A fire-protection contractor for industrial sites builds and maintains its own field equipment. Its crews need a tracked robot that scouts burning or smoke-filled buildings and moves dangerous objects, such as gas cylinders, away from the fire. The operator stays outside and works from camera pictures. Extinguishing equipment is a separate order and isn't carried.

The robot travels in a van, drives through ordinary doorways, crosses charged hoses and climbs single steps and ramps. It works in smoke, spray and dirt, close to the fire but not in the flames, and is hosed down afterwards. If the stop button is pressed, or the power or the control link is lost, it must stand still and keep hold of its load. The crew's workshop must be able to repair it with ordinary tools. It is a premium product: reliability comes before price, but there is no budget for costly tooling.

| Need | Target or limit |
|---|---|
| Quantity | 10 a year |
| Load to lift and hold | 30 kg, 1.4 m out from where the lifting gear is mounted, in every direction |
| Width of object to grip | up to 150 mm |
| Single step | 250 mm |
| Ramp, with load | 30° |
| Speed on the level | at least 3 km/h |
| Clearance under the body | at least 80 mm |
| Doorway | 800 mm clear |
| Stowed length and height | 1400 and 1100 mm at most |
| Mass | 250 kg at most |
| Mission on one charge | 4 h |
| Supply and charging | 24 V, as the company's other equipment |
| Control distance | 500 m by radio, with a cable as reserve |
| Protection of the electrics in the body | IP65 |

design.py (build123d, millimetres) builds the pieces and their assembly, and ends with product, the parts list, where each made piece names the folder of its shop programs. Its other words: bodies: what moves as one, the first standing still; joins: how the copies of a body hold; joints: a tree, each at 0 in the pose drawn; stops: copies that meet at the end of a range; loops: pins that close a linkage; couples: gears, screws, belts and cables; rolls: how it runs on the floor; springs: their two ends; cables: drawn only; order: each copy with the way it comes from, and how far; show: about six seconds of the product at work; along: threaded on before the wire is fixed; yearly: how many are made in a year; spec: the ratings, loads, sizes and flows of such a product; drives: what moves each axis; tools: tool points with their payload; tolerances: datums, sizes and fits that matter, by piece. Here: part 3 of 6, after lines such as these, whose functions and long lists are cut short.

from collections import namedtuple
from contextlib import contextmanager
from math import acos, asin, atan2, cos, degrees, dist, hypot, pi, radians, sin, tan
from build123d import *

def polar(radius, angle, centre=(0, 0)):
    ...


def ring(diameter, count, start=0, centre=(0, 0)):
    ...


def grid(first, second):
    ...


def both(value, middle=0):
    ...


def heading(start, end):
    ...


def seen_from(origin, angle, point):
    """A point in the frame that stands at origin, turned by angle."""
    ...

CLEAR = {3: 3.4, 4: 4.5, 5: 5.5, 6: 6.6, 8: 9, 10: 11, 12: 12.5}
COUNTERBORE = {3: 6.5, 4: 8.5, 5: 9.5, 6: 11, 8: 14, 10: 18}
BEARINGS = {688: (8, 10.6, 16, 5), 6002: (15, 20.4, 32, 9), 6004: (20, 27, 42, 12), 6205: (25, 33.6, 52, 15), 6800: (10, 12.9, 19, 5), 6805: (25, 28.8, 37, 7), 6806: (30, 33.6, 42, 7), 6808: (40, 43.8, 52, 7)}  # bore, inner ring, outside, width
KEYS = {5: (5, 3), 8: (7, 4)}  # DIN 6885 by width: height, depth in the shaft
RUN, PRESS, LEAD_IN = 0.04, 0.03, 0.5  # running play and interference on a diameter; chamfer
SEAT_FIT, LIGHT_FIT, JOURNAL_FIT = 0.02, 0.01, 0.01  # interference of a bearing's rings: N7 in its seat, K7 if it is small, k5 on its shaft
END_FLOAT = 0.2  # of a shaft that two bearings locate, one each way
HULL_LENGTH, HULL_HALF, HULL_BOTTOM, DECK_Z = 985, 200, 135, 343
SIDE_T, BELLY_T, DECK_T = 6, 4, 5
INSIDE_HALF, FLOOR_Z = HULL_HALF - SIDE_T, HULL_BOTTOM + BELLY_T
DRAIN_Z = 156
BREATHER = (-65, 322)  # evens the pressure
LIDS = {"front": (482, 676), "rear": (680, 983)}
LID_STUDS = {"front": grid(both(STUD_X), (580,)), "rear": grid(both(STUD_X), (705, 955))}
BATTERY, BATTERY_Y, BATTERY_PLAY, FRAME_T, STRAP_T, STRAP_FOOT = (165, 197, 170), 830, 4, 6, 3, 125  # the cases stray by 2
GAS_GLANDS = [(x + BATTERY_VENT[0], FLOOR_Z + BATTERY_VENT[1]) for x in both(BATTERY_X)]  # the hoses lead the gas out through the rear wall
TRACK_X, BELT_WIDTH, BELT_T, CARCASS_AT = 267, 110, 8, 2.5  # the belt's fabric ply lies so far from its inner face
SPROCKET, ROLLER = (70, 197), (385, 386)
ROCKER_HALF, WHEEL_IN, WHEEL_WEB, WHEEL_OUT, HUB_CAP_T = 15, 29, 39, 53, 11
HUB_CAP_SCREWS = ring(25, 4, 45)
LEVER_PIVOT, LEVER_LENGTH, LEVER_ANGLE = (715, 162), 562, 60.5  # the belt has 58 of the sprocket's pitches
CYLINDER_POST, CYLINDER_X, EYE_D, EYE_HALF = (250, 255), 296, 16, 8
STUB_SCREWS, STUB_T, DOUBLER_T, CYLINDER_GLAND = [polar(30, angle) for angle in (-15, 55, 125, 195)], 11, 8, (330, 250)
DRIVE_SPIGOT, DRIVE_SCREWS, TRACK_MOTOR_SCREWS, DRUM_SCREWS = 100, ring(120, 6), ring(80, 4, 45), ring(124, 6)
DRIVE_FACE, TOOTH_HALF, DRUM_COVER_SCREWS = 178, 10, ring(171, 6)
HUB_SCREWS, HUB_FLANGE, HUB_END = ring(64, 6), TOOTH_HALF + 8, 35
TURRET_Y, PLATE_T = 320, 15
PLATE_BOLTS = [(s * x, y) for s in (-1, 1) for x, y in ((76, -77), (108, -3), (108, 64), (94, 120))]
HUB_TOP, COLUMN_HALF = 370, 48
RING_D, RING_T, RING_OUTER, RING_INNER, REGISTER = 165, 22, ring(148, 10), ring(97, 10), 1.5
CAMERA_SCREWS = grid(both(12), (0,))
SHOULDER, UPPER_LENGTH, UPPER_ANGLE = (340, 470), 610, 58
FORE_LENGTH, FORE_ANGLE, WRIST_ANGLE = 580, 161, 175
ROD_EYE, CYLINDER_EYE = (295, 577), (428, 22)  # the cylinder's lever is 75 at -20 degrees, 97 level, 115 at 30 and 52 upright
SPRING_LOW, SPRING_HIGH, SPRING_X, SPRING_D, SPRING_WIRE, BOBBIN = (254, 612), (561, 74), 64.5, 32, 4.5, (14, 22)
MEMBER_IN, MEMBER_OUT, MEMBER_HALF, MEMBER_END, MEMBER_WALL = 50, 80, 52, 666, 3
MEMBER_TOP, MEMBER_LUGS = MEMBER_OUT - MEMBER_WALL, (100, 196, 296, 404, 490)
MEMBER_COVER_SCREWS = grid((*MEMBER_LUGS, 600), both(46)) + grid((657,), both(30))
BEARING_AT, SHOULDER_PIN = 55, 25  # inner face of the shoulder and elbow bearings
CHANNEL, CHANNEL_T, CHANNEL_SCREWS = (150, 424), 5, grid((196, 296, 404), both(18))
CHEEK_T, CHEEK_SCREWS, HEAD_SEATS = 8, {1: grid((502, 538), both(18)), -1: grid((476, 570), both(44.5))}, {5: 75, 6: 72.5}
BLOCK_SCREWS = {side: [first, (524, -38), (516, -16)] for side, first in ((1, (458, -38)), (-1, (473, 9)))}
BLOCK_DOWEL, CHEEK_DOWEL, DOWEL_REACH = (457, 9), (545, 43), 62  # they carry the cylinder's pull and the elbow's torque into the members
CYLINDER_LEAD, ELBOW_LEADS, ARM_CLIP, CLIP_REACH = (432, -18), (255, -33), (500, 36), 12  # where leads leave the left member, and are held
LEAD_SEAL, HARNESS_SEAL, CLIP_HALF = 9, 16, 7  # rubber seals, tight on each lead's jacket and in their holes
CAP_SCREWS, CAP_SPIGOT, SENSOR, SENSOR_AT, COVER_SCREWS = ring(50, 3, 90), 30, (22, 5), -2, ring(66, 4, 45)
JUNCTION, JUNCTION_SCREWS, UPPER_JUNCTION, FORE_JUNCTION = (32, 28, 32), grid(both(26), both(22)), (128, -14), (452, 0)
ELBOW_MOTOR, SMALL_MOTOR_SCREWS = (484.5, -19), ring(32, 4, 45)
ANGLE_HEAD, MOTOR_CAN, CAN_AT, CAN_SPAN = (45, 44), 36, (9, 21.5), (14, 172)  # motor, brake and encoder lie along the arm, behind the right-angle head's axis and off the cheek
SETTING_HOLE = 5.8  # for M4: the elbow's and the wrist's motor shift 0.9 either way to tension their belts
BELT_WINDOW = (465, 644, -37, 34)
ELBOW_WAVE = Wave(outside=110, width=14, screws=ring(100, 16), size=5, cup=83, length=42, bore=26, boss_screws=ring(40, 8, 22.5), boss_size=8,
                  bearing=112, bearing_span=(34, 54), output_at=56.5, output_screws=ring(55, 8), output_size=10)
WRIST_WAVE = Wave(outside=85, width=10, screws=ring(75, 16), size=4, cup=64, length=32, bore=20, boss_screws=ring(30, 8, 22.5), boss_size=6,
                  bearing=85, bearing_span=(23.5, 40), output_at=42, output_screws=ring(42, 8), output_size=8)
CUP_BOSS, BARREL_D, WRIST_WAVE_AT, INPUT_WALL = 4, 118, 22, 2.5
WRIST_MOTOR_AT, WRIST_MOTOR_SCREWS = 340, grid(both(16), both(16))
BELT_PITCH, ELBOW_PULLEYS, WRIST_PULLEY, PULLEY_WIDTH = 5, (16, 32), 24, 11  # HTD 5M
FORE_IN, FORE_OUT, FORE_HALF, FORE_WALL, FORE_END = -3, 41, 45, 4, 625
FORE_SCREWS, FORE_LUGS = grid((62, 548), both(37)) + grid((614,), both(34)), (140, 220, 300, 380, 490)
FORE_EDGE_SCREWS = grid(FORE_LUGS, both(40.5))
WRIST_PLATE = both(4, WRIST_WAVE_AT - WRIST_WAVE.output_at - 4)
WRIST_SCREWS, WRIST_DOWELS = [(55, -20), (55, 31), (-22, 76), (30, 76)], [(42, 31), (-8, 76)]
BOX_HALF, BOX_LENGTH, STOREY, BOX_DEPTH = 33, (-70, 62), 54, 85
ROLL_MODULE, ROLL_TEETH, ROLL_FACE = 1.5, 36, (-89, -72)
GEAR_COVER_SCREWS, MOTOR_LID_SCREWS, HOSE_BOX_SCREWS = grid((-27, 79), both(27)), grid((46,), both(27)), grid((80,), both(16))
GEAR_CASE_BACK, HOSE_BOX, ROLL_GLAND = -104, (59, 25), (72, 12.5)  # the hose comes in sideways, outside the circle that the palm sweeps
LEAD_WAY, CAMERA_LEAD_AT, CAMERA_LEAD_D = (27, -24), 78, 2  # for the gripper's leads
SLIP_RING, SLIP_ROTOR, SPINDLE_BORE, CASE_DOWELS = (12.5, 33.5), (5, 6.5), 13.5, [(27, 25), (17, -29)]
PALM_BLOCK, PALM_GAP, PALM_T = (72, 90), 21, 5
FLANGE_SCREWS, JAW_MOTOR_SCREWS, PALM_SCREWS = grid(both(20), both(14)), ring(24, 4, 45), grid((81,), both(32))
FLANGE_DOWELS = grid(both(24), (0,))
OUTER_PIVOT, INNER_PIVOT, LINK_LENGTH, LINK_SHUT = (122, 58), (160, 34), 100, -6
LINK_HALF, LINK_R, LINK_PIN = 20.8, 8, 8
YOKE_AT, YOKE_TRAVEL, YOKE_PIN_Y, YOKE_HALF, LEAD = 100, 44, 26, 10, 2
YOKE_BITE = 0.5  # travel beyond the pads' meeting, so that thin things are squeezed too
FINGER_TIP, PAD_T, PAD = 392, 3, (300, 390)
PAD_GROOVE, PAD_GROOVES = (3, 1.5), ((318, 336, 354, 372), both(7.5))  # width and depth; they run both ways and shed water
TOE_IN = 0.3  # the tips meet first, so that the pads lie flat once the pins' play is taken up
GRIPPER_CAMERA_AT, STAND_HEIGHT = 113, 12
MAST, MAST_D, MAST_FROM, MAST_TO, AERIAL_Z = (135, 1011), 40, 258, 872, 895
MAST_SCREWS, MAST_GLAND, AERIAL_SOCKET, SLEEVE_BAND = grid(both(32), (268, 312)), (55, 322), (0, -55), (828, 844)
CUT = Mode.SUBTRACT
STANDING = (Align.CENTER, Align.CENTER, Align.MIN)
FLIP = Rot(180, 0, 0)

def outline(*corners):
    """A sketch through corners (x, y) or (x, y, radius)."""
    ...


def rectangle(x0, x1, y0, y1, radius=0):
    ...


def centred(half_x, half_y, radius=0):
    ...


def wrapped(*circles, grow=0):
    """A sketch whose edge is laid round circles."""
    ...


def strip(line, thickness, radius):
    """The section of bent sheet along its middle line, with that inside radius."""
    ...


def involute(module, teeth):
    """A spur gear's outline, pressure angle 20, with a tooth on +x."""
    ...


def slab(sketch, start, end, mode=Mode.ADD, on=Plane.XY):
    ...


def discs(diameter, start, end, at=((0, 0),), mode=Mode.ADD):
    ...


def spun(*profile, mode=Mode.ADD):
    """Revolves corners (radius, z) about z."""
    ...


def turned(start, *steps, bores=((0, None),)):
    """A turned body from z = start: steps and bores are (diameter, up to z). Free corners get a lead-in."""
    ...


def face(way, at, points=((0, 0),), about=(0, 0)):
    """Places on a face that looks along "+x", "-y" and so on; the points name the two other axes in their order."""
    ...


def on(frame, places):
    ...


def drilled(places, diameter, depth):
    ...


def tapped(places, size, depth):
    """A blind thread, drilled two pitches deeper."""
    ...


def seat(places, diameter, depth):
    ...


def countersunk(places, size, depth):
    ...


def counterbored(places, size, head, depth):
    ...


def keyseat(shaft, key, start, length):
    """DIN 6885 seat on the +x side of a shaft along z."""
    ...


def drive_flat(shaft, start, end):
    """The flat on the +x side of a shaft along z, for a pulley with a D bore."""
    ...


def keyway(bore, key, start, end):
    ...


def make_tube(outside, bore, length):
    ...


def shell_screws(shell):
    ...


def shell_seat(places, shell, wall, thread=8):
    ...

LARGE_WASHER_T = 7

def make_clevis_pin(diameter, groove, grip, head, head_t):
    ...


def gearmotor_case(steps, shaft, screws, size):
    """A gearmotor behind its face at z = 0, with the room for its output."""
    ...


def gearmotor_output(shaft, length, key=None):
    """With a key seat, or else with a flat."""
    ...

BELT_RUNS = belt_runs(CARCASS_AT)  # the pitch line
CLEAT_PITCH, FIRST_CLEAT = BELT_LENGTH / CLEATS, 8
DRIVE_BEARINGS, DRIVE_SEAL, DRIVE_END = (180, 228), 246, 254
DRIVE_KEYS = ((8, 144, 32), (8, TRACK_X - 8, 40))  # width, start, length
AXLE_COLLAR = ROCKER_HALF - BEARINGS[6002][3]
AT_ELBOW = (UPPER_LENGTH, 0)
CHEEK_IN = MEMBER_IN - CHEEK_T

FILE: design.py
ELBOW_MOTOR_LEAD = (ELBOW_MOTOR[0] - 4, ELBOW_MOTOR[1])
ELBOW_WAVE_AT, SHOULDER_OUT = -CHEEK_IN - REGISTER, BEARING_AT + BEARINGS[6205][3]


def lugged_pocket(start, end, rim, tip, lugs):
    """A pocket along a link, with lugs on both rims for the cover's screws."""
    edge = [(s + along, p, 6) for s in lugs if s < end for along, p in ((-13, rim), (-4, tip), (4, tip), (13, rim))]
    return outline((start, -rim, 12), *[(s, -p, r) for s, p, r in edge], (end, -rim, 12), (end, rim, 12), *edge[::-1], (start, rim, 12))


def member_outline():
    half = MEMBER_HALF
    return outline((-half, -half, half), (MEMBER_END - 16, -half), (MEMBER_END, 16 - half), (MEMBER_END, half - 16), (MEMBER_END - 16, half), (-half, half, half))


def arm_member(side):
    span = lambda a, b: sorted((side * a, side * b))
    outside, floor, height = ("+z" if side > 0 else "-z", side * MEMBER_TOP), MEMBER_IN + MEMBER_WALL, MEMBER_TOP - MEMBER_IN
    with BuildPart() as member:
        slab(member_outline(), *span(MEMBER_IN, MEMBER_TOP))
        # All that lies under the cover
        slab(lugged_pocket(44, 524 if side > 0 else 436, MEMBER_HALF - 4, 41.5, MEMBER_LUGS), *span(floor, MEMBER_TOP), CUT)
        discs(17.5, *span(floor, MEMBER_TOP), CHANNEL_SCREWS + [*CHEEK_SCREWS[side][:2], BLOCK_DOWEL] * (side > 0))
        for size, places in ((5, CHANNEL_SCREWS), (6, CHEEK_SCREWS[side])):
            counterbored(face(*outside, places), size, MEMBER_TOP - HEAD_SEATS[size], height)
        seat(face(*outside, [BLOCK_DOWEL, CHEEK_DOWEL]), 8, height)
        seat(face(*outside), BEARINGS[6205][2] - SEAT_FIT, MEMBER_TOP - BEARING_AT)
        drilled(face(*outside), 45, height)
        tapped(face(*outside, COVER_SCREWS), 4, 12)
        tapped(face(*outside, MEMBER_COVER_SCREWS), 3, 9)
        if side > 0:
            seat(face(*outside, [AT_ELBOW]), BEARINGS[6004][2] - SEAT_FIT, MEMBER_TOP - BEARING_AT)
            drilled(face(*outside, [AT_ELBOW]), 36, height)
            tapped(face(*outside, CAP_SCREWS, AT_ELBOW), 4, 13)
            slab(rectangle(515, UPPER_LENGTH, -7, 7), MEMBER_TOP - 9, MEMBER_TOP, CUT)  # the angle sensor's lead
            for place, diameter in ((CYLINDER_LEAD, LEAD_SEAL), (ELBOW_LEADS, HARNESS_SEAL), (ELBOW_MOTOR_LEAD, LEAD_SEAL)):
                drilled(face("+z", floor, [place]), diameter, MEMBER_WALL)
        else:
            slab(rectangle(*BELT_WINDOW, 10), *span(MEMBER_IN, MEMBER_TOP), CUT)
    return member.part


def make_left_arm_member():
    return arm_member(1)


def make_right_arm_member():
    return arm_member(-1)


def junction_room():
    return centred(JUNCTION[0] - 6, JUNCTION[1] - 11, 6)


def member_cover(side):
    low, high = sorted((side * MEMBER_TOP, side * MEMBER_OUT))
    outside, inside = (("+z", high), ("-z", low))[::side]
    with BuildPart() as cover:
        slab(member_outline(), low, high)
        countersunk(face(*outside, MEMBER_COVER_SCREWS), 3, MEMBER_WALL)
        drilled(face(*outside, CHANNEL_SCREWS), COUNTERBORE[5], MEMBER_WALL)
        drilled(face(*outside, CHEEK_SCREWS[side]), COUNTERBORE[6], MEMBER_WALL)
        drilled(face(*outside), BEARINGS[6205][2] + 2, MEMBER_WALL)
        drilled(face(*outside, COVER_SCREWS), CLEAR[4], MEMBER_WALL)
        if side > 0:  # under the cap and the junction box
            drilled(face(*outside, [AT_ELBOW]), CAP_SPIGOT + 0.3, MEMBER_WALL)
            drilled(face(*outside, CAP_SCREWS, AT_ELBOW), CLEAR[4], MEMBER_WALL)
            slab(Pos(*UPPER_JUNCTION) * junction_room(), low, high, CUT)
            countersunk(face(*inside, JUNCTION_SCREWS, UPPER_JUNCTION), 4, MEMBER_WALL)
    return cover.part


def make_left_arm_cover():
    return member_cover(1)


def make_right_arm_cover():
    return member_cover(-1)


def make_arm_channel():
    side, back = MEMBER_IN - CHANNEL_T / 2, CHANNEL_T / 2 - MEMBER_HALF
    with BuildPart() as channel:
        slab(strip([(MEMBER_HALF - 3, -side), (back, -side), (back, side), (MEMBER_HALF - 3, side)], CHANNEL_T, CHANNEL_T + 1), *CHANNEL, on=Plane.YZ)
        drilled(face("+z", MEMBER_IN, CHANNEL_SCREWS) + face("-z", -MEMBER_IN, CHANNEL_SCREWS), CLEAR[5], CHANNEL_T)
        drilled(face("+z", MEMBER_IN, [ELBOW_LEADS]), HARNESS_SEAL, CHANNEL_T)
    return channel.part


def make_shoulder_pin():
    end = SHOULDER_OUT - 0.5
    with BuildPart() as pin:
        turned(-end, (SHOULDER_PIN - RUN / 2, end))
        tapped(face("+z", end) + face("-z", -end), 8, 20)
    return pin.part


def make_shoulder_spacer():
    with BuildPart() as spacer:
        turned(COLUMN_HALF, (32, BEARING_AT), bores=[(SHOULDER_PIN, None)])
    return spacer.part


def make_shoulder_cover():
    with BuildPart() as cover:
        discs(78, 0, 3)
        drilled(face("+z", 3, COVER_SCREWS), CLEAR[4], 3)
    return cover.part


def make_rod_eye_pin():
    with BuildPart() as pin:
        turned(-COLUMN_HALF, (EYE_D - RUN, COLUMN_HALF))
    return pin.part


LUG_HALF = 18


def make_cylinder_pin():
    return make_clevis_pin(EYE_D, 12, 2 * LUG_HALF + 0.2, 20, 2)


def make_spring_bobbin():
    with BuildPart() as bobbin:
        turned(0, (BOBBIN[0], BOBBIN[1] - 3), (24, BOBBIN[1]), bores=[(8.5, None)])
    return bobbin.part


SPRING_TOP = seen_from((0, 0), -UPPER_ANGLE, SPRING_HIGH)
SPRING_TOP = (SHOULDER[0] + SPRING_TOP[0], SHOULDER[1] + SPRING_TOP[1])
HOOK_OVER, HOOK_R = (BOBBIN[0] + SPRING_WIRE) / 2, (SPRING_D - SPRING_WIRE) / 2
SPRING_LENGTH = dist(SPRING_LOW, SPRING_TOP) + 2 * HOOK_OVER


def make_balance_spring():
    with BuildPart() as spring:
        discs(SPRING_D, 1.7 * HOOK_R, SPRING_LENGTH - 1.7 * HOOK_R)
        discs(SPRING_D - 2 * SPRING_WIRE, 0, SPRING_LENGTH, mode=CUT)
        with Locations(*face("+y", 0, grid((0,), (HOOK_R, SPRING_LENGTH - HOOK_R)))):
            Torus(HOOK_R, SPRING_WIRE / 2)
        slab(centred(SPRING_D, SPRING_D), 0, SPRING_LENGTH, Mode.INTERSECT)
    return spring.part


def elbow_cheek(side):
    outside, inside = (("+z", CHEEK_T), ("-z", 0))[::side]
    with BuildPart() as cheek:
        slab(wrapped((448, -44, 8), (*AT_ELBOW, BARREL_D / 2 if side < 0 else MEMBER_HALF), (*SPRING_HIGH, 11), (527, 70, -22), (448, 44, 8)), 0, CHEEK_T)
        countersunk(face(*outside, BLOCK_SCREWS[side]), 6, CHEEK_T)
        drilled(face(*outside, CHEEK_SCREWS[side]), 6, CHEEK_T)
        drilled(face(*outside, [SPRING_HIGH]), 8, CHEEK_T)
        seat(face(*outside, [BLOCK_DOWEL, CHEEK_DOWEL]), 8, CHEEK_T)
        if side < 0:  # it carries the elbow's drive
            seat(face(*inside, [AT_ELBOW]), ELBOW_WAVE.outside, REGISTER)
            seat(face("+z", CHEEK_T - REGISTER, [AT_ELBOW]), BEARINGS[6800][2] - LIGHT_FIT, BEARINGS[6800][3])
            drilled(face(*outside, [AT_ELBOW]), 16, CHEEK_T)
            drilled(face(*outside, ELBOW_WAVE.screws, AT_ELBOW), ELBOW_WAVE.size, CHEEK_T)
            drilled(face(*outside, SMALL_MOTOR_SCREWS, ELBOW_MOTOR), SETTING_HOLE, CHEEK_T)
            drilled(face(*outside, [ELBOW_MOTOR]), 15, CHEEK_T)
            drilled(face(*outside, [(0, -CLIP_REACH)], ARM_CLIP), 4, CHEEK_T)
        else:
            drilled(face(*outside, [AT_ELBOW]), 32, CHEEK_T)
            drilled(face(*outside, [ELBOW_MOTOR_LEAD]), 20, CHEEK_T)
    return cheek.part


def make_left_elbow_cheek():
    return elbow_cheek(1)


def make_right_elbow_cheek():
    return elbow_cheek(-1)


def make_elbow_housing():
    front = 448
    with BuildPart() as housing:
        slab(outline((front, -48), (545, -48, 3), (545, -24, 6), (470, 20, 6), (front, 20)), -CHEEK_IN, CHEEK_IN)
        slab(wrapped((*CYLINDER_EYE, 17), (front - 9, -12, -9), (front + 8, -20, 8), (front + 14, 12, 8), (front + 10, 29, -9)), -LUG_HALF, LUG_HALF)
        slab(rectangle(CYLINDER_EYE[0] - 20, front, -30, 45), -EYE_HALF - 0.2, EYE_HALF + 0.2, CUT)
        seat(face("+z", LUG_HALF, [CYLINDER_EYE]), EYE_D, 2 * LUG_HALF)
        drilled(face("+z", CHEEK_IN, [ELBOW_MOTOR]), ANGLE_HEAD[0] + 2, 2 * CHEEK_IN)
        room = MOTOR_CAN / 2 + 1.5  # for the motor's can
        slab(rectangle(front - 12, ELBOW_MOTOR[0] - CAN_SPAN[0] + 2.5, -50, ELBOW_MOTOR[1] - CAN_AT[0] + room), -CHEEK_IN, CAN_AT[1] + room - CHEEK_IN, CUT)
        tapped(face("+z", CHEEK_IN, BLOCK_SCREWS[1]) + face("-z", -CHEEK_IN, BLOCK_SCREWS[-1]), 6, 15)
        seat(face("+z", CHEEK_IN, [BLOCK_DOWEL]) + face("-z", -CHEEK_IN, [BLOCK_DOWEL]), 8, 11)
    return housing.part


# ================================================================ elbow and wrist drives
ELBOW_PULLEY_AT, WRIST_PULLEY_AT = -68, 25


def make_elbow_motor():
    with BuildPart() as motor:
        add(gearmotor_case((-ANGLE_HEAD[1], (ANGLE_HEAD[0], 0)), 8, SMALL_MOTOR_SCREWS, 4))
        with Locations(*face("-x", -CAN_SPAN[0], [(CAN_AT[0], -CAN_AT[1])])):
            Cylinder(MOTOR_CAN / 2, CAN_SPAN[1] - CAN_SPAN[0], align=STANDING)
    return motor.part


def make_elbow_motor_shaft():
    return gearmotor_output(8, -ELBOW_PULLEY_AT - CHEEK_IN + 1)


def make_circular_spline(wave):
    with BuildPart() as spline:
        turned(0, (wave.outside, wave.width), bores=[(wave.cup + 0.1, None)])
        drilled(face("+z", wave.width, wave.screws), CLEAR[wave.size], wave.width)
    return spline.part


def make_flexspline(wave):
    with BuildPart() as cup:
        turned(0.5, (wave.cup, wave.length), bores=[(wave.cup - 2, wave.length - CUP_BOSS), (wave.bore, None)])
        drilled(face("+z", wave.length, wave.boss_screws), CLEAR[wave.boss_size], CUP_BOSS)
    return cup.part


# Each wave generator runs in two bearings, which take the belt's pull and its thrust, one each way:
# the first in the wall before it, the second in the pilot that centres the flexspline
def pilot_end(wave):
    return wave.length - CUP_BOSS + 0.5


INPUT_BEARING_AT = 1.5 - INPUT_WALL  # the wrist's first


def make_elbow_wave_generator():
    reach, width, tail = ELBOW_PULLEY_AT - ELBOW_WAVE_AT - 1, BEARINGS[6800][3], pilot_end(ELBOW_WAVE)
    with BuildPart() as generator:
        turned(reach, (10 - RUN / 2, -width), (10 + JOURNAL_FIT, 0), (12.5, 1), (ELBOW_WAVE.cup - 2.1, ELBOW_WAVE.width - 1), (12.5, tail), (10 + JOURNAL_FIT, tail + width))
        drive_flat(10, reach, -width - 1)
    return generator.part


def make_wrist_wave_generator():
    reach, shoulder, tail = WRIST_WAVE_AT - COVER_IN + 0.5, INPUT_BEARING_AT + BEARINGS[6800][3], pilot_end(WRIST_WAVE)
    cam = WRIST_WAVE.cup - 2.1
    with BuildPart() as generator:  # dished round the wall's boss
        turned(1, (cam, WRIST_WAVE.width - 1), bores=[(26, shoulder + 1), (0, None)])
        turned(reach, (10 - RUN / 2, INPUT_BEARING_AT), (10 + JOURNAL_FIT, shoulder), (12.5, WRIST_WAVE.width - 1), (10.4, tail), (8 + JOURNAL_FIT / 2, tail + BEARINGS[688][3]))
        drive_flat(10, reach, -INPUT_WALL)
    return generator.part


def make_wrist_input_wall():
    rim, bore, top = (WRIST_WAVE.outside - RUN) / 2, (BEARINGS[6800][2] - LIGHT_FIT) / 2, INPUT_BEARING_AT + BEARINGS[6800][3]
    with BuildPart() as wall:  # with its sealed bearing it keeps the gear's grease in, and off the belt
        spun((8, -INPUT_WALL), (rim, -INPUT_WALL), (rim, 0), (12, 0), (12, top), (bore + LEAD_IN, top), (bore, top - LEAD_IN), (bore, INPUT_BEARING_AT), (8, INPUT_BEARING_AT))
        countersunk(face("-z", -INPUT_WALL, WRIST_WAVE.screws), WRIST_WAVE.size, INPUT_WALL)
    return wall.part


def wave_race(wave, play):
    radius, middle = wave.cup / 2 + 1.5 + play, (wave.length + wave.bearing_span[1]) / 2
    return radius, [(radius, middle - 2), (radius + 1.5, middle), (radius, middle + 2)]


def make_wave_outer_ring(wave, threaded):
    (low, high), (radius, race) = wave.bearing_span, wave_race(wave, 0.04)
    with BuildPart() as outer:
        spun((radius, low), *race, (radius, high), (wave.bearing / 2, high), (wave.bearing / 2, low))
        if threaded:
            drilled(face("-z", low, wave.screws), wave.size, high - low)
        else:
            counterbored(face("+z", high, wave.screws), wave.size, wave.size, high - low)
    return outer.part


def make_wave_inner_ring(wave):
    (radius, race), thickness = wave_race(wave, 0), wave.output_at - wave.length
    with BuildPart() as inner:
        spun((wave.bore / 2, wave.length), (radius, wave.length), *race, (radius, wave.output_at), (wave.bore / 2, wave.output_at))
        drilled(face("-z", wave.length, wave.boss_screws), wave.boss_size, thickness)
        drilled(face("+z", wave.output_at, wave.output_screws), wave.output_size, thickness)
    return inner.part


def make_elbow_barrel():
    wave, (ledge, _) = ELBOW_WAVE, ELBOW_WAVE.bearing_span
    with BuildPart() as barrel:  # it centres the spline and the bearing on each other
        turned(REGISTER + 0.5, (BARREL_D, ledge + 5), bores=[(wave.outside + RUN, wave.width), (wave.cup + 5, ledge), (wave.bearing + RUN, None)])
        drilled(face("+z", ledge, wave.screws), CLEAR[wave.size], ledge - wave.width)
    return barrel.part


def pulley_radius(teeth):
    return teeth * BELT_PITCH / 2 / pi - 0.57


def make_pulley(teeth, bore):
    radius = pulley_radius(teeth)
    with BuildPart() as pulley:
        discs(2 * radius, 0, PULLEY_WIDTH)
        discs(3, 0, PULLEY_WIDTH, ring(2 * radius - 1, teeth, 180 / teeth), CUT)
        for start in (0, PULLEY_WIDTH - 0.7):  # flanges
            discs(2 * radius + 4, start, start + 0.7)
        slab(centred(bore / 2, bore / 2, bore / 2) - rectangle(bore / 2 - 1, bore, -bore, bore), 0, PULLEY_WIDTH, CUT)  # D bore
        drilled(face("+x", radius, [(0, PULLEY_WIDTH / 2)]), 3, radius)
    return pulley.part


def toothed_belt(*pulleys):
    circles = [(*centre, pulley_radius(teeth)) for centre, teeth in pulleys]
    with BuildPart() as belt:
        slab(wrapped(*circles, grow=1.7), 1, PULLEY_WIDTH - 1)
        slab(wrapped(*circles), 1, PULLEY_WIDTH - 1, CUT)
    return belt.part


def make_elbow_belt():
    return toothed_belt((ELBOW_MOTOR, ELBOW_PULLEYS[0]), (AT_ELBOW, ELBOW_PULLEYS[1]))


def make_wrist_belt():
    return toothed_belt(((WRIST_MOTOR_AT, 0), WRIST_PULLEY), ((FORE_LENGTH, 0), WRIST_PULLEY))


def make_wrist_motor():
    low, high = FORE_IN + FORE_WALL, WRIST_PULLEY_AT - 1
    with BuildPart() as motor:
        slab(rectangle(-34, 24, -24, 24, 6), low, high)
        with Locations(*face("-x", -34, [(0, low + 17)])):
            Cylinder(16.5, 112, align=STANDING)
        discs(14.1, high - 12, high, mode=CUT)
        tapped(face("-z", low, WRIST_MOTOR_SCREWS), 4, 10)
    return motor.part


def make_wrist_motor_shaft():
    return gearmotor_output(10, PULLEY_WIDTH + 1.5)


FORE_SEAT = ELBOW_WAVE_AT + ELBOW_WAVE.output_at  # the forearm lies on the output ring here
FORE_HUB, PIN_FLANGE, PIN_END = FORE_SEAT + 6, FORE_SEAT + 12, MEMBER_TOP - 0.5


def make_elbow_pin():
    with BuildPart() as pin:  # its pilot centres the forearm, the output ring and the flexspline
        pilot, start, (_, _, outside, width) = ELBOW_WAVE.bore - RUN / 2, ELBOW_WAVE_AT + pilot_end(ELBOW_WAVE), BEARINGS[6800]
        steps = (pilot, FORE_HUB), (72, PIN_FLANGE), (26, BEARING_AT), (20 + JOURNAL_FIT, BEARING_AT + BEARINGS[6004][3]), (12, PIN_END)
        turned(start, *steps, bores=[(outside, start + width + END_FLOAT), (16, start + width + 2), (0, None)])
        drilled(face("+z", PIN_FLANGE, ELBOW_WAVE.output_screws), CLEAR[ELBOW_WAVE.output_size], PIN_FLANGE - FORE_HUB)
        drilled(face("+z", PIN_END), 6.1, 3)  # the angle sensor's magnet lies here, so the pin is of non-magnetic steel
    return pin.part


def make_angle_sensor():
    return make_tube(SENSOR[0] - 0.1, 0, SENSOR[1])


# ================================================================ forearm
AT_WRIST, COVER_IN, FORE_INLET = (FORE_LENGTH, 0), FORE_OUT - FORE_WALL, (96, 14)


def forearm_outline():
    half = FORE_HALF
    return outline((-half, -half, half), (FORE_END - 9, -half), (FORE_END, 9 - half), (FORE_END, half - 9), (FORE_END - 9, half), (-half, half, half))

def make_forearm():
    wave, step = WRIST_WAVE, ELBOW_WAVE.bearing / 2 + 1.5
    ledge = WRIST_WAVE_AT - wave.width
    with BuildPart() as forearm:
        slab(forearm_outline(), FORE_IN, COVER_IN)
        # Round the elbow's bearing, and under the cover
        slab(centred(step, step, step), FORE_IN, FORE_SEAT, CUT)
        drilled(face("+z", COVER_IN), 76, COVER_IN - FORE_HUB)
        seat(face("+z", FORE_HUB), ELBOW_WAVE.bore, FORE_HUB - FORE_SEAT)
        drilled(face("+z", FORE_HUB, ELBOW_WAVE.output_screws), CLEAR[ELBOW_WAVE.output_size], FORE_HUB - FORE_SEAT)
        slab(lugged_pocket(70, 532, FORE_HALF - FORE_WALL + 0.5, 36.5, FORE_LUGS), FORE_IN + FORE_WALL, COVER_IN, CUT)
        slab(rectangle(520, FORE_LENGTH, -24, 24), WRIST_WAVE_AT + INPUT_WALL, COVER_IN, CUT)
        seat(face("+z", COVER_IN, [AT_WRIST]), wave.outside, COVER_IN - ledge)
        seat(face("-z", FORE_IN, [AT_WRIST]), wave.bearing, REGISTER)
        drilled(face("+z", ledge, [AT_WRIST]), wave.cup + 3, ledge - FORE_IN)
        drilled(face("-z", FORE_IN + REGISTER, wave.screws, AT_WRIST), CLEAR[wave.size], ledge - FORE_IN - REGISTER)
        tapped(face("+z", COVER_IN, FORE_SCREWS), 5, 11)
        tapped(face("+z", COVER_IN, FORE_EDGE_SCREWS), 3, 8)
        drilled(face("-z", FORE_IN, WRIST_MOTOR_SCREWS, (WRIST_MOTOR_AT, 0)), SETTING_HOLE, FORE_WALL)
        drilled(face("-z", FORE_IN, [FORE_INLET]), HARNESS_SEAL, FORE_WALL)
    return forearm.part


def make_forearm_cover():
    with BuildPart() as cover:
        slab(forearm_outline(), COVER_IN, FORE_OUT)
        countersunk(face("+z", FORE_OUT, FORE_SCREWS), 5, FORE_WALL)
        countersunk(face("+z", FORE_OUT, FORE_EDGE_SCREWS), 3, FORE_WALL)
        drilled(face("+z", FORE_OUT), 26.3, FORE_WALL)  # the elbow's pin turns with it and is bedded in sealant
        drilled(face("+z", FORE_OUT, [AT_WRIST]), CAP_SPIGOT + 0.3, FORE_WALL)
        drilled(face("+z", FORE_OUT, [FORE_JUNCTION]), 30, FORE_WALL)
        drilled(face("+z", FORE_OUT, CAP_SCREWS, AT_WRIST) + face("+z", FORE_OUT, JUNCTION_SCREWS, FORE_JUNCTION), 4, FORE_WALL)
    return cover.part


def make_joint_cap():
    with BuildPart() as cap:
        bore, spigot, low, floor = SENSOR[0] / 2, CAP_SPIGOT / 2, -FORE_WALL, SENSOR_AT + SENSOR[1]  # at the elbow it houses the angle sensor
        inside = (0, floor + 2), (8.5, floor + 2), (8.5, floor), (bore, floor), (bore, low + LEAD_IN), (bore + LEAD_IN, low)
        spun(*inside, (spigot - LEAD_IN, low), (spigot, low + LEAD_IN), (spigot, 0), (30, 0), (30, 3), (21, 21), (0, 21))
        counterbored(face("+z", 21, CAP_SCREWS), 4, 15, 21)
    return cap.part


def make_junction_box():
    half_x, half_y, height = JUNCTION
    with BuildPart() as box:
        slab(centred(half_x, half_y, 3), 0, height)
        slab(junction_room(), 0, height - 3, CUT)
        counterbored(face("+z", height, JUNCTION_SCREWS), 4, height - 6, height)
        shell_seat(face("+x", half_x, [(0, height / 2)]), 14, 6, 6)
        shell_seat(face("+y", half_y, [(-6, height / 2)]) + face("-y", -half_y, [(-6, height / 2)]), 14, 11, 7.5)
    return box.part


def make_upper_junction_box():
    half_x, half_y, height = JUNCTION
    with BuildPart() as box:
        slab(centred(half_x, half_y, 3), 0, height)
        slab(junction_room(), 0, height - 2, CUT)
        tapped(face("-z", 0, JUNCTION_SCREWS), 4, 11)
        shell_seat(face("-x", -half_x, [(0, height / 2)]), 22, 6)
    return box.part


# ================================================================ wrist: z along the gripper, x toward the lower storey
ROLL_KEY, ROLL_MOTOR_KEY, ROLL_MOTOR_FACE = (5, ROLL_FACE[0] + 1.5, 16), (5, 8, 16), BOX_LENGTH[0] + 6
ROLL_MOTOR_SHAFT, GEAR_FLOOR, CASE_WEB = 15, ROLL_FACE[0] - 2, GEAR_CASE_BACK + 6
SLIP_RING_AT = GEAR_CASE_BACK + 0.5
ROTOR_AT = SLIP_RING_AT + SLIP_RING[1]


def make_wrist_plate():
    low, high = WRIST_PLATE
    with BuildPart() as plate:
        slab(outline((-34, -32, 4), (62, -32, 4), (62, 84, 4), (-34, 84, 4)), low, high)
        pilot, (_, _, outside, width) = WRIST_WAVE_AT - pilot_end(WRIST_WAVE), BEARINGS[688]
        discs(WRIST_WAVE.bore - RUN, high, pilot)  # the pilot for the output ring and the flexspline
        seat(face("+z", pilot), outside, width + END_FLOAT)
        discs(13, pilot - width - 4, pilot - width, mode=CUT)
        drilled(face("+z", high, WRIST_WAVE.output_screws), CLEAR[WRIST_WAVE.output_size], high - low)
        drilled(face("+z", high, WRIST_SCREWS), CLEAR[6], high - low)
        seat(face("-z", low, WRIST_DOWELS), 6, high - low)
    return plate.part


def wrist_outline():
    return rectangle(-BOX_HALF, BOX_DEPTH, -BOX_HALF, BOX_HALF, 3)


def make_wrist_box():
    back, front = BOX_LENGTH
    with BuildPart() as box:
        slab(wrist_outline(), back, front)
        # Bores and threads
        seat(face("+z", front), 52 - SEAT_FIT, 7)
        drilled(face("+z", front), 44, front - back - 12)
        seat(face("-z", back), 37 - SEAT_FIT, 7)
        drilled(face("-z", back), 32, 12)
        drilled(face("+z", front, [(STOREY, 0)]), 43, front - ROLL_MOTOR_FACE)
        drilled(face("-z", back, [(STOREY, 0)]), 20, 6)
        drilled(face("+z", front, [LEAD_WAY]) + face("-z", back, [LEAD_WAY]), 7, (front - back) / 2)
        slab(wrapped((*LEAD_WAY, 4), (STOREY, 0, 4)), front - 20, front, CUT)
        countersunk(face("-z", back, SMALL_MOTOR_SCREWS, (STOREY, 0)), 4, 6)
        tapped(face("-z", back, GEAR_COVER_SCREWS) + face("+z", front, MOTOR_LID_SCREWS + HOSE_BOX_SCREWS), 4, 12)
        tapped(face("+y", BOX_HALF, [(down, along) for along, down in WRIST_SCREWS]), 6, 10)
        seat(face("+y", BOX_HALF, [(down, along) for along, down in WRIST_DOWELS]), 6, 9)
        seat(face("-z", back, CASE_DOWELS), 4, 6)
        drilled(face("+y", BOX_HALF), 59, 5)  # room for the heads of the output's screws
    return box.part


def make_gear_case():
    back, floor, room, (_, _, outside, width) = BOX_LENGTH[0], GEAR_FLOOR, ROLL_MODULE * (ROLL_TEETH / 2 + 1) + 1, BEARINGS[6805]
    with BuildPart() as case:
        slab(wrist_outline(), GEAR_CASE_BACK, back)
        # It bears the pinion's outer end and holds the slip ring, whose leads pass beside the gears' room and behind its floor
        discs(2 * room, floor, back, [(0, 0), (STOREY, 0)], CUT)
        discs(26, floor - 4, floor, mode=CUT)
        seat(face("+z", floor, [(STOREY, 0)]), outside, width + END_FLOAT)  # H7: the case slides over the bearing
        drilled(face("+z", floor, [(STOREY, 0)]), 33, width + 2)
        slab(wrapped((0, 0, 10), (*LEAD_WAY, 6)), GEAR_CASE_BACK, CASE_WEB, CUT)
        slab(wrapped((*polar(22, heading((0, 0), LEAD_WAY)), 6), (*LEAD_WAY, 6)), GEAR_CASE_BACK, floor - 3, CUT)
        drilled(face("-z", CASE_WEB), SLIP_RING[0] + 0.1, floor - 4 - CASE_WEB)
        drilled(face("+z", back, [LEAD_WAY]), 7, back - floor + 3)
        seat(face("+z", back, CASE_DOWELS), 4, back - GEAR_CASE_BACK)
        drilled(face("+z", back, GEAR_COVER_SCREWS), CLEAR[4], back - GEAR_CASE_BACK)
    return case.part


def make_gear_cover():
    with BuildPart() as cover:
        slab(wrist_outline(), GEAR_CASE_BACK - 3, GEAR_CASE_BACK)
        discs(38, GEAR_CASE_BACK - 6, GEAR_CASE_BACK - 3, [(0, 0), (STOREY, 0)])
        countersunk(face("-z", GEAR_CASE_BACK - 3, GEAR_COVER_SCREWS), 4, 3)
    return cover.part


def make_motor_lid():
    start, height = HOSE_BOX
    with BuildPart() as lid:
        slab(rectangle(20, BOX_DEPTH, -BOX_HALF, BOX_HALF, 3), 0, 4)
        discs(62, 0, 4, mode=CUT)
        slab(rectangle(start, BOX_DEPTH, -BOX_HALF, BOX_HALF, 3), 0, height)
        slab(rectangle(start + 3, 76.5, -12, BOX_HALF - 6, 5.5), 0, height - 3, CUT)
        countersunk(face("+z", 4, MOTOR_LID_SCREWS), 4, 4)
        drilled(face("+z", height, HOSE_BOX_SCREWS), CLEAR[4], height)
        shell_seat(face("+y", BOX_HALF, [ROLL_GLAND]), 14, 11, 11)
    return lid.part


def make_roll_spindle():
    back, front = BOX_LENGTH
    clip = ROLL_FACE[0]
    with BuildPart() as spindle:
        turned(clip - 3.5, (25 - RUN / 2, clip - 1.3), (23.9, clip), (25 - RUN / 2, back), (25 + JOURNAL_FIT, back + 7), (28, back + 13), (39.5, front - 7), (40 + JOURNAL_FIT, front), (43, front + 1), (60, PALM_BLOCK[0]))
        drilled(face("+z", PALM_BLOCK[0]), 35, PALM_BLOCK[0] + 45)
        drilled(face("-z", clip - 3.5), SPINDLE_BORE, ROTOR_AT + SLIP_ROTOR[1] - clip + 3.5)
        drilled(face("-z", clip - 3.5), 10.5, -40 - clip)
        keyseat(25, *ROLL_KEY)
        drilled(face("+z", PALM_BLOCK[0], [(z, y) for y, z in FLANGE_SCREWS]), 5, PALM_BLOCK[0] - front - 1)
        seat(face("+z", PALM_BLOCK[0], [(z, y) for y, z in FLANGE_DOWELS]), 4, PALM_BLOCK[0] - front - 1)
    return spindle.part


def roll_gear(bore, key, start, *hub):
    """The hub is turned in steps from z = start."""
    low, high = min(start, ROLL_FACE[0]), max(hub[-1][1], ROLL_FACE[1])
    with BuildPart() as gear:
        slab(involute(ROLL_MODULE, ROLL_TEETH), *ROLL_FACE)
        turned(start, *hub)
        drilled(face("+z", high), bore, high - low)
        keyway(bore, key, low, high)
    return gear.part


def make_roll_gear():
    return roll_gear(25, ROLL_KEY[0], ROLL_FACE[1] - 1, (32, BOX_LENGTH[0]))


def make_roll_pinion():
    return roll_gear(ROLL_MOTOR_SHAFT, ROLL_MOTOR_KEY[0], GEAR_FLOOR - BEARINGS[6805][3], (25 + JOURNAL_FIT, GEAR_FLOOR), (28, ROLL_FACE[0] + 1))


def make_slip_ring():
    with BuildPart() as capsule:
        discs(SLIP_RING[0], SLIP_RING_AT, ROTOR_AT)
        discs(SLIP_ROTOR[0] + 0.1, ROTOR_AT - 12.1, ROTOR_AT, mode=CUT)
    return capsule.part


def make_slip_ring_rotor():
    with BuildPart() as rotor:
        discs(SLIP_ROTOR[0], ROTOR_AT - 12, ROTOR_AT + SLIP_ROTOR[1])
    return rotor.part


def make_roll_motor():
    return gearmotor_case((-116, (40, -56), (42, 0)), ROLL_MOTOR_SHAFT, SMALL_MOTOR_SCREWS, 4)


def make_roll_motor_shaft():
    with BuildPart() as shaft:
        add(gearmotor_output(ROLL_MOTOR_SHAFT, ROLL_MOTOR_FACE - GEAR_FLOOR, ROLL_MOTOR_KEY))
        discs(ROLL_MOTOR_SHAFT + 4, -0.5, ROLL_MOTOR_FACE - ROLL_FACE[1])
    return shaft.part


# ================================================================ gripper: x forward, y sideways, z up
PALM_TOP = PALM_GAP + PALM_T
YOKE_LONG = YOKE_AT - PALM_BLOCK[1] - YOKE_BITE
NOSE_BLOCK = YOKE_AT + YOKE_TRAVEL + YOKE_LONG
# A needle bearing on each side of the nose's web takes the screw's thrust: from its shoulder in gripping, from a nut on its tip in opening
THRUST_AT, THRUST_WASHER, THRUST_T, NOSE_WEB, NOSE_END = NOSE_BLOCK + 0.5, 2.75, 5.75, 10.25, NOSE_BLOCK + 30
WEB_FRONT = THRUST_AT + THRUST_T + NOSE_WEB
SCREW_TIP = (WEB_FRONT + THRUST_T - 2 - PALM_BLOCK[0], WEB_FRONT + THRUST_T + 11 - PALM_BLOCK[0])  # M8
NOSE_SCREW, NOSE_HALF = (WEB_FRONT - 5, 0), 14
# Two tongues across the nose hand the grip's thrust to the palm plates: each lies against the front of its slot, with play behind and above
TONGUE_FRONT, TONGUE_WIDTH, TONGUE_HEIGHT, TONGUE_PLAY, TONGUE_SLOT_HALF = WEB_FRONT + 8, 6, 2, 0.2, 18
KNUCKLES = [polar(LINK_LENGTH, LINK_SHUT, pivot) for pivot in (OUTER_PIVOT, INNER_PIVOT)]
CRANK_WAY = heading(OUTER_PIVOT, (YOKE_AT, YOKE_PIN_Y)) - LINK_SHUT
CRANK_SLOT = (OUTER_PIVOT[1] - YOKE_PIN_Y - 0.5, dist(OUTER_PIVOT, (YOKE_AT, YOKE_PIN_Y)) + 0.5)


def make_jaw_motor():
    return gearmotor_case((-104, (28, -50), (30, 0)), 12, JAW_MOTOR_SCREWS, 3)


def make_lead_screw():
    with BuildPart() as screw:  # Tr12 x 2, the motor's output
        turned(-11.9, (16, -0.5), (12, THRUST_AT - PALM_BLOCK[0]), (8 - RUN, SCREW_TIP[1]))
    return screw.part


def make_palm_block():
    back, front = PALM_BLOCK
    with BuildPart() as block:
        slab(rectangle(back, front, -40, 40), -PALM_GAP, PALM_GAP)
        drilled(face("+x", front), 13, front - back)
        slab(rectangle(-3, 3, 12, PALM_GAP + 3, 3), back, CAMERA_LEAD_AT + 3, CUT, Plane.YZ)
        counterbored(face("+x", front, FLANGE_SCREWS), 5, 6, front - back)
        seat(face("-x", back, FLANGE_DOWELS), 4, 6)
        counterbored(face("+x", front, JAW_MOTOR_SCREWS), 3, 12, front - back)
        tapped(face("+z", PALM_GAP, PALM_SCREWS) + face("-z", -PALM_GAP, PALM_SCREWS), 5, 12)
    return block.part


def make_palm_nose():
    with BuildPart() as nose:  # steadies the lead screw
        slab(rectangle(NOSE_BLOCK, NOSE_END, *both(NOSE_HALF), 2), -PALM_GAP, PALM_GAP)
        slab(rectangle(TONGUE_FRONT - TONGUE_WIDTH + TONGUE_PLAY, TONGUE_FRONT, *both(NOSE_HALF)), *both(PALM_GAP + TONGUE_HEIGHT))
        drilled(face("-x", NOSE_BLOCK), 22, THRUST_AT + THRUST_T - NOSE_BLOCK)
        drilled(face("+x", NOSE_END), 22, NOSE_END - WEB_FRONT)
        drilled(face("-x", NOSE_BLOCK), 8, WEB_FRONT - NOSE_BLOCK)
        tapped(face("+z", PALM_GAP, [NOSE_SCREW]) + face("-z", -PALM_GAP, [NOSE_SCREW]), 5, 12)
    return nose.part


def palm_plate(camera):
    half = [(PALM_BLOCK[0], 40, 2), (OUTER_PIVOT[0] - 12, 69, 8), (OUTER_PIVOT[0] + 16, 69, 8), (NOSE_END, 36, 8)]
    with BuildPart() as plate:
        slab(outline(*[(x, -y, r) for x, y, r in half], *half[::-1]), 0, PALM_T)
        slab(rectangle(TONGUE_FRONT - TONGUE_WIDTH, TONGUE_FRONT, *both(TONGUE_SLOT_HALF), TONGUE_WIDTH / 2), 0, TONGUE_HEIGHT + TONGUE_PLAY, CUT)
        drilled(face("+z", PALM_T, [(x, s * y) for x, y in (OUTER_PIVOT, INNER_PIVOT) for s in (-1, 1)]), LINK_PIN, PALM_T)
        countersunk(face("+z", PALM_T, [*PALM_SCREWS, NOSE_SCREW]), 5, PALM_T)
        if camera:
            drilled(face("+z", PALM_T, [(CAMERA_LEAD_AT, 0)]), 5.5, PALM_T)
            countersunk(face("-z", 0, [(GRIPPER_CAMERA_AT, y) for y, _ in CAMERA_SCREWS]), 4, PALM_T)
    return plate.part


def make_upper_palm_plate():
    return palm_plate(True)


def make_lower_palm_plate():
    return palm_plate(False)


def make_camera_stand():
    with BuildPart() as stand:
        slab(centred(18, 20, 4), 0, STAND_HEIGHT)
        drilled(face("+z", STAND_HEIGHT, CAMERA_SCREWS), CLEAR[4], STAND_HEIGHT)
    return stand.part


def make_jaw_nut():
    with BuildPart() as nut:
        slab(centred(YOKE_LONG, 9), -PALM_GAP + 0.05, PALM_GAP - 0.05)
        slab(centred(YOKE_LONG, YOKE_PIN_Y + 8, YOKE_LONG), -YOKE_HALF, YOKE_HALF)
        drilled(face("+x", YOKE_LONG), 12, 2 * YOKE_LONG)  # Tr12 x 2
        drilled(face("+z", YOKE_HALF, grid((0,), both(YOKE_PIN_Y))), LINK_PIN, 2 * YOKE_HALF)
    return nut.part


def link_body(*crank):
    slab(wrapped((LINK_LENGTH, 0, LINK_R), (0, 0, LINK_R), *crank), -LINK_HALF, LINK_HALF)
    drilled(face("+z", LINK_HALF, [(0, 0), (LINK_LENGTH, 0)]), LINK_PIN, 2 * LINK_HALF)


def make_inner_link():
    with BuildPart() as link:
        link_body()
    return link.part


def make_outer_link():
    near, far = [polar(radius, CRANK_WAY) for radius in CRANK_SLOT]
    with BuildPart() as link:
        link_body((*far, LINK_R), (*polar((LINK_R + 6) / sin(radians(-CRANK_WAY / 2)), CRANK_WAY / 2), -6))  # the crank
        slab(rectangle(-45, 30, -60, -LINK_R - 2), -YOKE_HALF - 0.5, YOKE_HALF + 0.5, CUT)
        slab(wrapped((*near, LINK_PIN / 2 + 0.03), (*far, LINK_PIN / 2 + 0.03)), -LINK_HALF, LINK_HALF, CUT)
        slab(rectangle(12, LINK_LENGTH - 12, -15, 15, 5), -LINK_R, 2, CUT, Plane.XZ)
    return link.part


def make_finger():
    (outer_x, outer_y), (inner_x, inner_y) = KNUCKLES
    root = inner_x + 12
    with BuildPart() as finger:
        slab(outline((outer_x - 11, outer_y + 10, 6), (outer_x - 11, outer_y - 12, 6), (inner_x - 10, inner_y - 11, 6), (PAD[0] - 14, inner_y - 11, 8), (PAD[0] - 2, PAD_T + (FINGER_TIP - PAD[0] + 2) * tan(radians(TOE_IN))), (FINGER_TIP, PAD_T), (FINGER_TIP, 12), (FINGER_TIP - 10, 23), (root, 48, 20)), -PALM_TOP, PALM_TOP)
        slab(rectangle(outer_x - 20, root + 3, -PALM_GAP, PALM_GAP, 6), -70, 0, CUT, Plane.XZ)
        slab(rectangle(root + 10, FINGER_TIP - 20, -19, 19, 7), -70, -17, CUT, Plane.XZ)
        drilled(face("+y", 17, grid((296, 308, 320, 332), (0,))), 6.5, 8)
        drilled(face("+y", 17, [(344, 0)]), 14, 1.5)
        drilled(face("+y", 17, [(363, 0)]), 6.5, 3)
        drilled(face("+z", PALM_TOP, KNUCKLES), LINK_PIN, 2 * PALM_TOP)
    return finger.part


def make_finger_pad():
    with BuildPart() as pad:
        slab(rectangle(*PAD, -23, 23, 3), 0, PAD_T)
        width, floor = PAD_GROOVE[0], PAD_T - PAD_GROOVE[1]
        for x in PAD_GROOVES[0]:
            slab(rectangle(*both(width / 2, x), -24, 24), floor, PAD_T, CUT)
        for y in PAD_GROOVES[1]:
            slab(rectangle(PAD[0] - 1, PAD[1] + 1, *both(width / 2, y)), floor, PAD_T, CUT)
    return pad.part


def make_link_pin():
    return make_clevis_pin(LINK_PIN, 6, 2 * PALM_TOP + 0.2, 15, 3)


# ================================================================ where each copy goes, in the order of assembly
PLACES, BODIES, JOINS, JOINTS, LOOPS, COUPLES, DRIVES, STOPS, SPRINGS = {}, {"hull": []}, [], [], [], [], [], [], []
BENCHES, STANDARD = [[]], {}
X, Y, Z = (1, 0, 0), (0, 1, 0), (0, 0, 1)
BACK_X, BACK_Y, BACK_Z = (-1, 0, 0), (0, -1, 0), (0, 0, -1)
SIDES = {1: "left", -1: "right"}
HERE = Location()
FASTENERS = {"Cap screw": "ISO4762", "Countersunk screw": "ISO10642", "Button screw": "ISO7380", "Hex bolt": "ISO4017", "Set screw": "ISO4026"}


def spot(frame, *point):
    return [round(v, 4) for v in (frame * Pos(*point) if point else frame).position]


def way(frame, local=Z):
    return [round(b - a, 6) for a, b in zip(frame.position, (frame * Pos(*local)).position)]


def across(side, x, place, angle=0):
    """A frame on a transverse axis: z points along side times x, and its own x lies at that angle from +y."""
    return Plane((side * x, *place), x_dir=(0, *polar(1, angle)), z_dir=(side, 0, 0)).location


def copy_of(piece, place, body):
    PLACES.setdefault(piece, []).append(place)
    BODIES.setdefault(body, []).append(f"{piece}-{len(PLACES[piece])}")
    return BODIES[body][-1]


def put(piece, places, body, comes=Z, travel=30, join=None):
    """Puts copies on in one step; comes is the side they come from, in their own frame, or how they are formed in place."""
    places = places if isinstance(places, list) else [places]
    names = [copy_of(piece, place, body) for place in places]
    BENCHES[-1].append({"put": names, "in_place": comes} if isinstance(comes, str) else {"put": names, "from": way(places[0], comes), "travel": travel})
    if join:
        JOINS.extend([name, other, join[0]] for name in names for other in join[1:])
    return names[0] if len(names) == 1 else names


def put_unit(parts, comes=Z, travel=30):
    """The fixed and moving parts (piece, place, body) of one bought unit."""
    names = [copy_of(*part) for part in parts]
    BENCHES[-1].append({"put": names, "from": way(parts[0][1], comes), "travel": travel})
    return names


def led_in(*path):
    """Gives the last step a way in of several straight moves, from its place outward."""
    BENCHES[-1][-1] = {"put": BENCHES[-1][-1]["put"], "path": [list(move) for move in path]}


@contextmanager
def bench(name, comes, travel):
    """What is put inside is built aside, and goes on as one."""
    BENCHES.append([])
    yield
    steps = BENCHES.pop()
    BENCHES[-1] += [{"group": name, "steps": steps}, {"put": ["@" + name], "from": list(comes), "travel": travel}]


def screws(kind, size, length, frame, places, body, locked=False, lock="thread lock"):
    """Large and short screws are always locked; the lock also seals the threads that go through the hull."""
    piece = f"{kind} M{size}x{length}" + f" with {lock}" * (locked or size >= 6 or length <= 1.6 * size)
    STANDARD[piece] = {"bought": f"{FASTENERS[kind]} M{size}x{length}", "finish": "zinc steel"}
    return put(piece, on(frame, places), body, Z, length + 2)


def nuts(size, frame, places, body):
    STANDARD[f"Nut M{size}"] = {"bought": f"ISO4032 M{size}"}
    put(f"Nut M{size}", on(frame, places), body, Z, 2 * size + 2)


def dowels(diameter, length, frame, places, body, tight_in):
    """The places are those of the ends that go in first."""
    STANDARD[f"Dowel {diameter}x{length}"] = {"bought": f"ISO2338 {diameter}x{length}"}
    put(f"Dowel {diameter}x{length}", on(frame, places), body, Z, length + 2, ("press", tight_in))


def bearing(number, place, housing, housing_body, shaft_body, comes=Z, travel=45):
    """With no housing named, the outer ring is a sliding fit in its seat."""
    outer, inner = put_unit([(f"Bearing {number} outer ring", place, housing_body), (f"Bearing {number} inner ring", place, shaft_body)], comes, travel)
    if housing:
        JOINS.append([outer, housing, "press"])
    return inner


def large_end_washer(place, body):
    put("Large end washer", place, body)
    screws("Countersunk screw", 8, 25, place, face("+z", LARGE_WASHER_T), body)


def key(frame, shaft, size, body):
    width, start, length = size
    STANDARD[f"Key {width}x{length}"] = {"bought": f"parallel key DIN 6885 A {width} x {KEYS[width][0]} x {length}", "finish": "steel", "material": "steel C45"}
    return put(f"Key {width}x{length}", frame * Pos(shaft / 2, 0, start), body, X, width + 2)


def e_clip(groove, place, body):
    return put(f"E-clip {groove}", place, body, X, 2 * groove)


def cable_bush(outside, length, place, wall, body):
    STANDARD[f"Cable bush {outside:g}x{length}"] = {"bought": f"rubber cable bush {outside:g} x {length}", "finish": "black rubber", "material": "rubber EPDM"}
    put(f"Cable bush {outside:g}x{length}", place, body, Z, length + 2, ("press", wall))


def weld_nuts(size, places, sheet):
    put(f"Weld nut M{size}", [place * Rot(0, 0, 30) for place in places], "hull", Z, 15, ("weld", sheet))


def setting_screws(length, frame, places, body):
    """M4 screws on thick washers, in holes that let a motor shift."""
    put("Thick washer M4", on(frame, places), body, Z, 3)
    screws("Button screw", 4, length, frame, [place * Pos(0, 0, 1.6) for place in places], body)


def panel_nut(place, body):
    return put("Panel nut", place * Pos(0, 0, -6), body, BACK_Z, 12)


def flanged(piece, shell, places, body):
    """Sockets and hose glands, each on its four screws."""
    for place in places:
        put(piece, place, body, Z, 12)
        screws("Button screw", 3, 8, place, face("+z", 2, shell_screws(shell)), body)


def hinge(name, parent, frame, limits=None, **more):
    JOINTS.append({"name": name, "type": "hinge", "on": parent, "moves": name, "at": spot(frame), "axis": way(frame), **({"range": limits} if limits else {}), **more})


def drive(joint, by, rated, peak, speed, brake=True):
    DRIVES.append({"joint": joint, "by": list(by), "rated": rated, "peak": peak, "speed": speed, "brake": brake})


def pointing(x, start, end):
    """A frame at start whose z points to end."""
    return Plane((x, *start), x_dir=X, z_dir=(0, *polar(1, heading(start, end)))).location


def cylinder(name, unit, parent, link, x, rear_eye, rod_eye, comes, travel):
    """An electric cylinder that is pinned to parent, and whose rod is pinned to link."""
    case, length = pointing(x, rear_eye, rod_eye), dist(rear_eye, rod_eye)
    rod = case * Pos(0, 0, length)
    hinge(f"{name} cylinder", parent, across(1, x, rear_eye))
    JOINTS.append({"name": f"{name} rod", "type": "slide", "on": f"{name} cylinder", "moves": f"{name} rod", "at": spot(case, 0, 0, unit.nose - 14), "axis": way(case), "range": [unit.shut - length, unit.shut + unit.stroke - length]})
    LOOPS.append({"between": [f"{name} rod", link], "at": spot(rod), "axis": list(X)})
    return put_unit([(unit.piece, case, f"{name} cylinder"), (f"{unit.piece} rod", rod, f"{name} rod")], comes, travel)


def wheel_pair(name, wheel, frame, carrier, carrier_body):
    rings = [bearing(6002, frame * Pos(0, 0, -ROCKER_HALF), carrier, carrier_body, name, BACK_Z, 15)]
    axle = put("Wheel axle", frame, name, Z, 60)
    rings.append(bearing(6002, frame * Pos(0, 0, AXLE_COLLAR), carrier, carrier_body, name))
    JOINS.extend([inner, axle, "press"] for inner in rings)
    for end in (frame, frame * FLIP):
        rim = put(wheel, end, name)
        put("Hub cap", end * Pos(0, 0, WHEEL_WEB), name)
        screws("Countersunk screw", 3, 16, end, face("+z", WHEEL_WEB + HUB_CAP_T, HUB_CAP_SCREWS), name)
        screws("Countersunk screw", 6, 25, end, face("+z", WHEEL_WEB + HUB_CAP_T), name)
    hinge(name, carrier_body, frame)
    return name, rim

def build_hull():
    belly = put("Belly", HERE, "hull")
    plates = [put("Hull side", across(1, x, (0, 0)), "hull", comes, join=("weld", belly)) for x, comes in ((INSIDE_HALF, Z), (-HULL_HALF, BACK_Z))]
    for plate, x, comes in zip(plates, (INSIDE_HALF - DOUBLER_T, -INSIDE_HALF), (BACK_Z, Z)):
        put("Side doubler", [across(1, x, centre) for centre in (LEVER_PIVOT, CYLINDER_POST)], "hull", comes, join=("weld", plate))
    put("Battery frame", Pos(0, BATTERY_Y, FLOOR_Z), "hull", Z, 220, ("weld", belly))
    put("Ballast plate", Pos(0, BATTERY_Y, HULL_BOTTOM), "hull", BACK_Z, join=("weld", belly))
    weld_nuts(6, face("-y", HULL_LENGTH - BELLY_T, MAST_SCREWS, (MAST[0], 0)), belly)
    weld_nuts(10, face("+y", BELLY_T, [(0, DRAIN_Z)]), belly)
    with bench("deck", Z, 30):
        deck = put("Deck", HERE, "hull", join=("weld", belly, *plates))
        put("Deck rib", Pos(0, (LIDS["front"][1] + LIDS["rear"][0]) / 2, DECK_Z - DECK_T) * Rot(90, 0, 0), "hull", BACK_Y, join=("weld", deck, *plates))
        for plate, over, comes in zip(plates, (0, 180), (BACK_Z, Z)):
            put("Deck doubler", Pos(0, 0, DECK_Z - DECK_T - DOUBLER_T / 2) * Rot(0, over, 0), "hull", comes, join=("weld", deck, plate))
        weld_nuts(8, face("-z", DECK_Z - DECK_T, PLATE_BOLTS, (0, TURRET_Y)), deck)
    for studs in LID_STUDS.values():
        put("Lid stud", face("+z", DECK_Z - DECK_T + 25, studs), "hull", join=("weld", deck))
    screws("Set screw", 10, 10, HERE, face("-y", 2, [(0, DRAIN_Z)]), "hull")  # the drain plug
    put("Nameplate", Pos(0, 0, DECK_Z), "hull", join=("glue", deck))
    put("Gland", face("+y", HULL_LENGTH, [MAST_GLAND, *GAS_GLANDS]), "hull")
    put("Breather", face("+y", HULL_LENGTH, [BREATHER]), "hull")
    for side in SIDES:
        put("Gland", across(side, HULL_HALF, CYLINDER_GLAND), "hull")


def build_track_drive(side):
    name, out = f"{SIDES[side]} track", (side, 0, 0)
    _, onto, _, radius = BELT_RUNS[0]
    fixed, turning = across(side, 0, SPROCKET), across(side, 0, SPROCKET, onto - 90 + degrees((FIRST_CLEAT + 2.5 * CLEAT_PITCH) / radius))
    with bench(f"{name} drive", out, 200):
        housing = put("Drive housing", fixed, "hull")
        rings = [bearing(6205, fixed * Pos(0, 0, DRIVE_BEARINGS[0]), housing, "hull", name, BACK_Z, 20)]
        shaft = put("Drive shaft", turning, name, Z, 120)
        rings.append(bearing(6205, fixed * Pos(0, 0, DRIVE_BEARINGS[1]), housing, "hull", name, Z, 80))
        JOINS.extend([inner, shaft, "press"] for inner in rings)
        put("Circlip", turning * Pos(0, 0, DRIVE_BEARINGS[0] - 1.2), name, BACK_Z, 45, ("snap", shaft))
        put("Seal sleeve", fixed, name, Z, 65)
        put("Drive seal", fixed * Pos(0, 0, DRIVE_SEAL), "hull", Z, 60, ("press", housing))
        for size in DRIVE_KEYS:
            key(turning, 25, size, name)
        motor = put_unit([("Track motor", fixed * Pos(0, 0, DRIVE_FACE), "hull"), ("Track motor hub", turning * Pos(0, 0, DRIVE_FACE), name)], BACK_Z, 40)
        screws("Cap screw", 6, 35, fixed, face("+z", HULL_HALF + 3, TRACK_MOTOR_SCREWS), "hull")
    screws("Cap screw", 6, 16, fixed, face("+z", HULL_HALF + 10, DRIVE_SCREWS), "hull")
    middle = turning * Pos(0, 0, TRACK_X)
    with bench(f"{name} sprocket", out, 95):
        put("Sprocket wheel", middle, name)
        put("Sprocket hub", middle, name)
        screws("Cap screw", 8, 25, middle, face("+z", HUB_FLANGE, HUB_SCREWS), name)
        for end in (middle, middle * FLIP):
            drum = put("Sprocket drum", end, name)
        screws("Cap screw", 8, 45, middle, face("+z", TOOTH_HALF + 8, DRUM_SCREWS), name)
        nuts(8, middle, face("-z", -TOOTH_HALF - 8, DRUM_SCREWS), name)
    large_end_washer(middle * Pos(0, 0, HUB_END), name)
    put("Sprocket cover", middle * Pos(0, 0, WHEEL_OUT - 3), name)
    screws("Countersunk screw", 3, 10, middle, face("+z", WHEEL_OUT, DRUM_COVER_SCREWS), name)
    hinge(name, "hull", across(1, side * TRACK_X, SPROCKET))
    drive(name, motor, 80, 150, 573)
    return drum
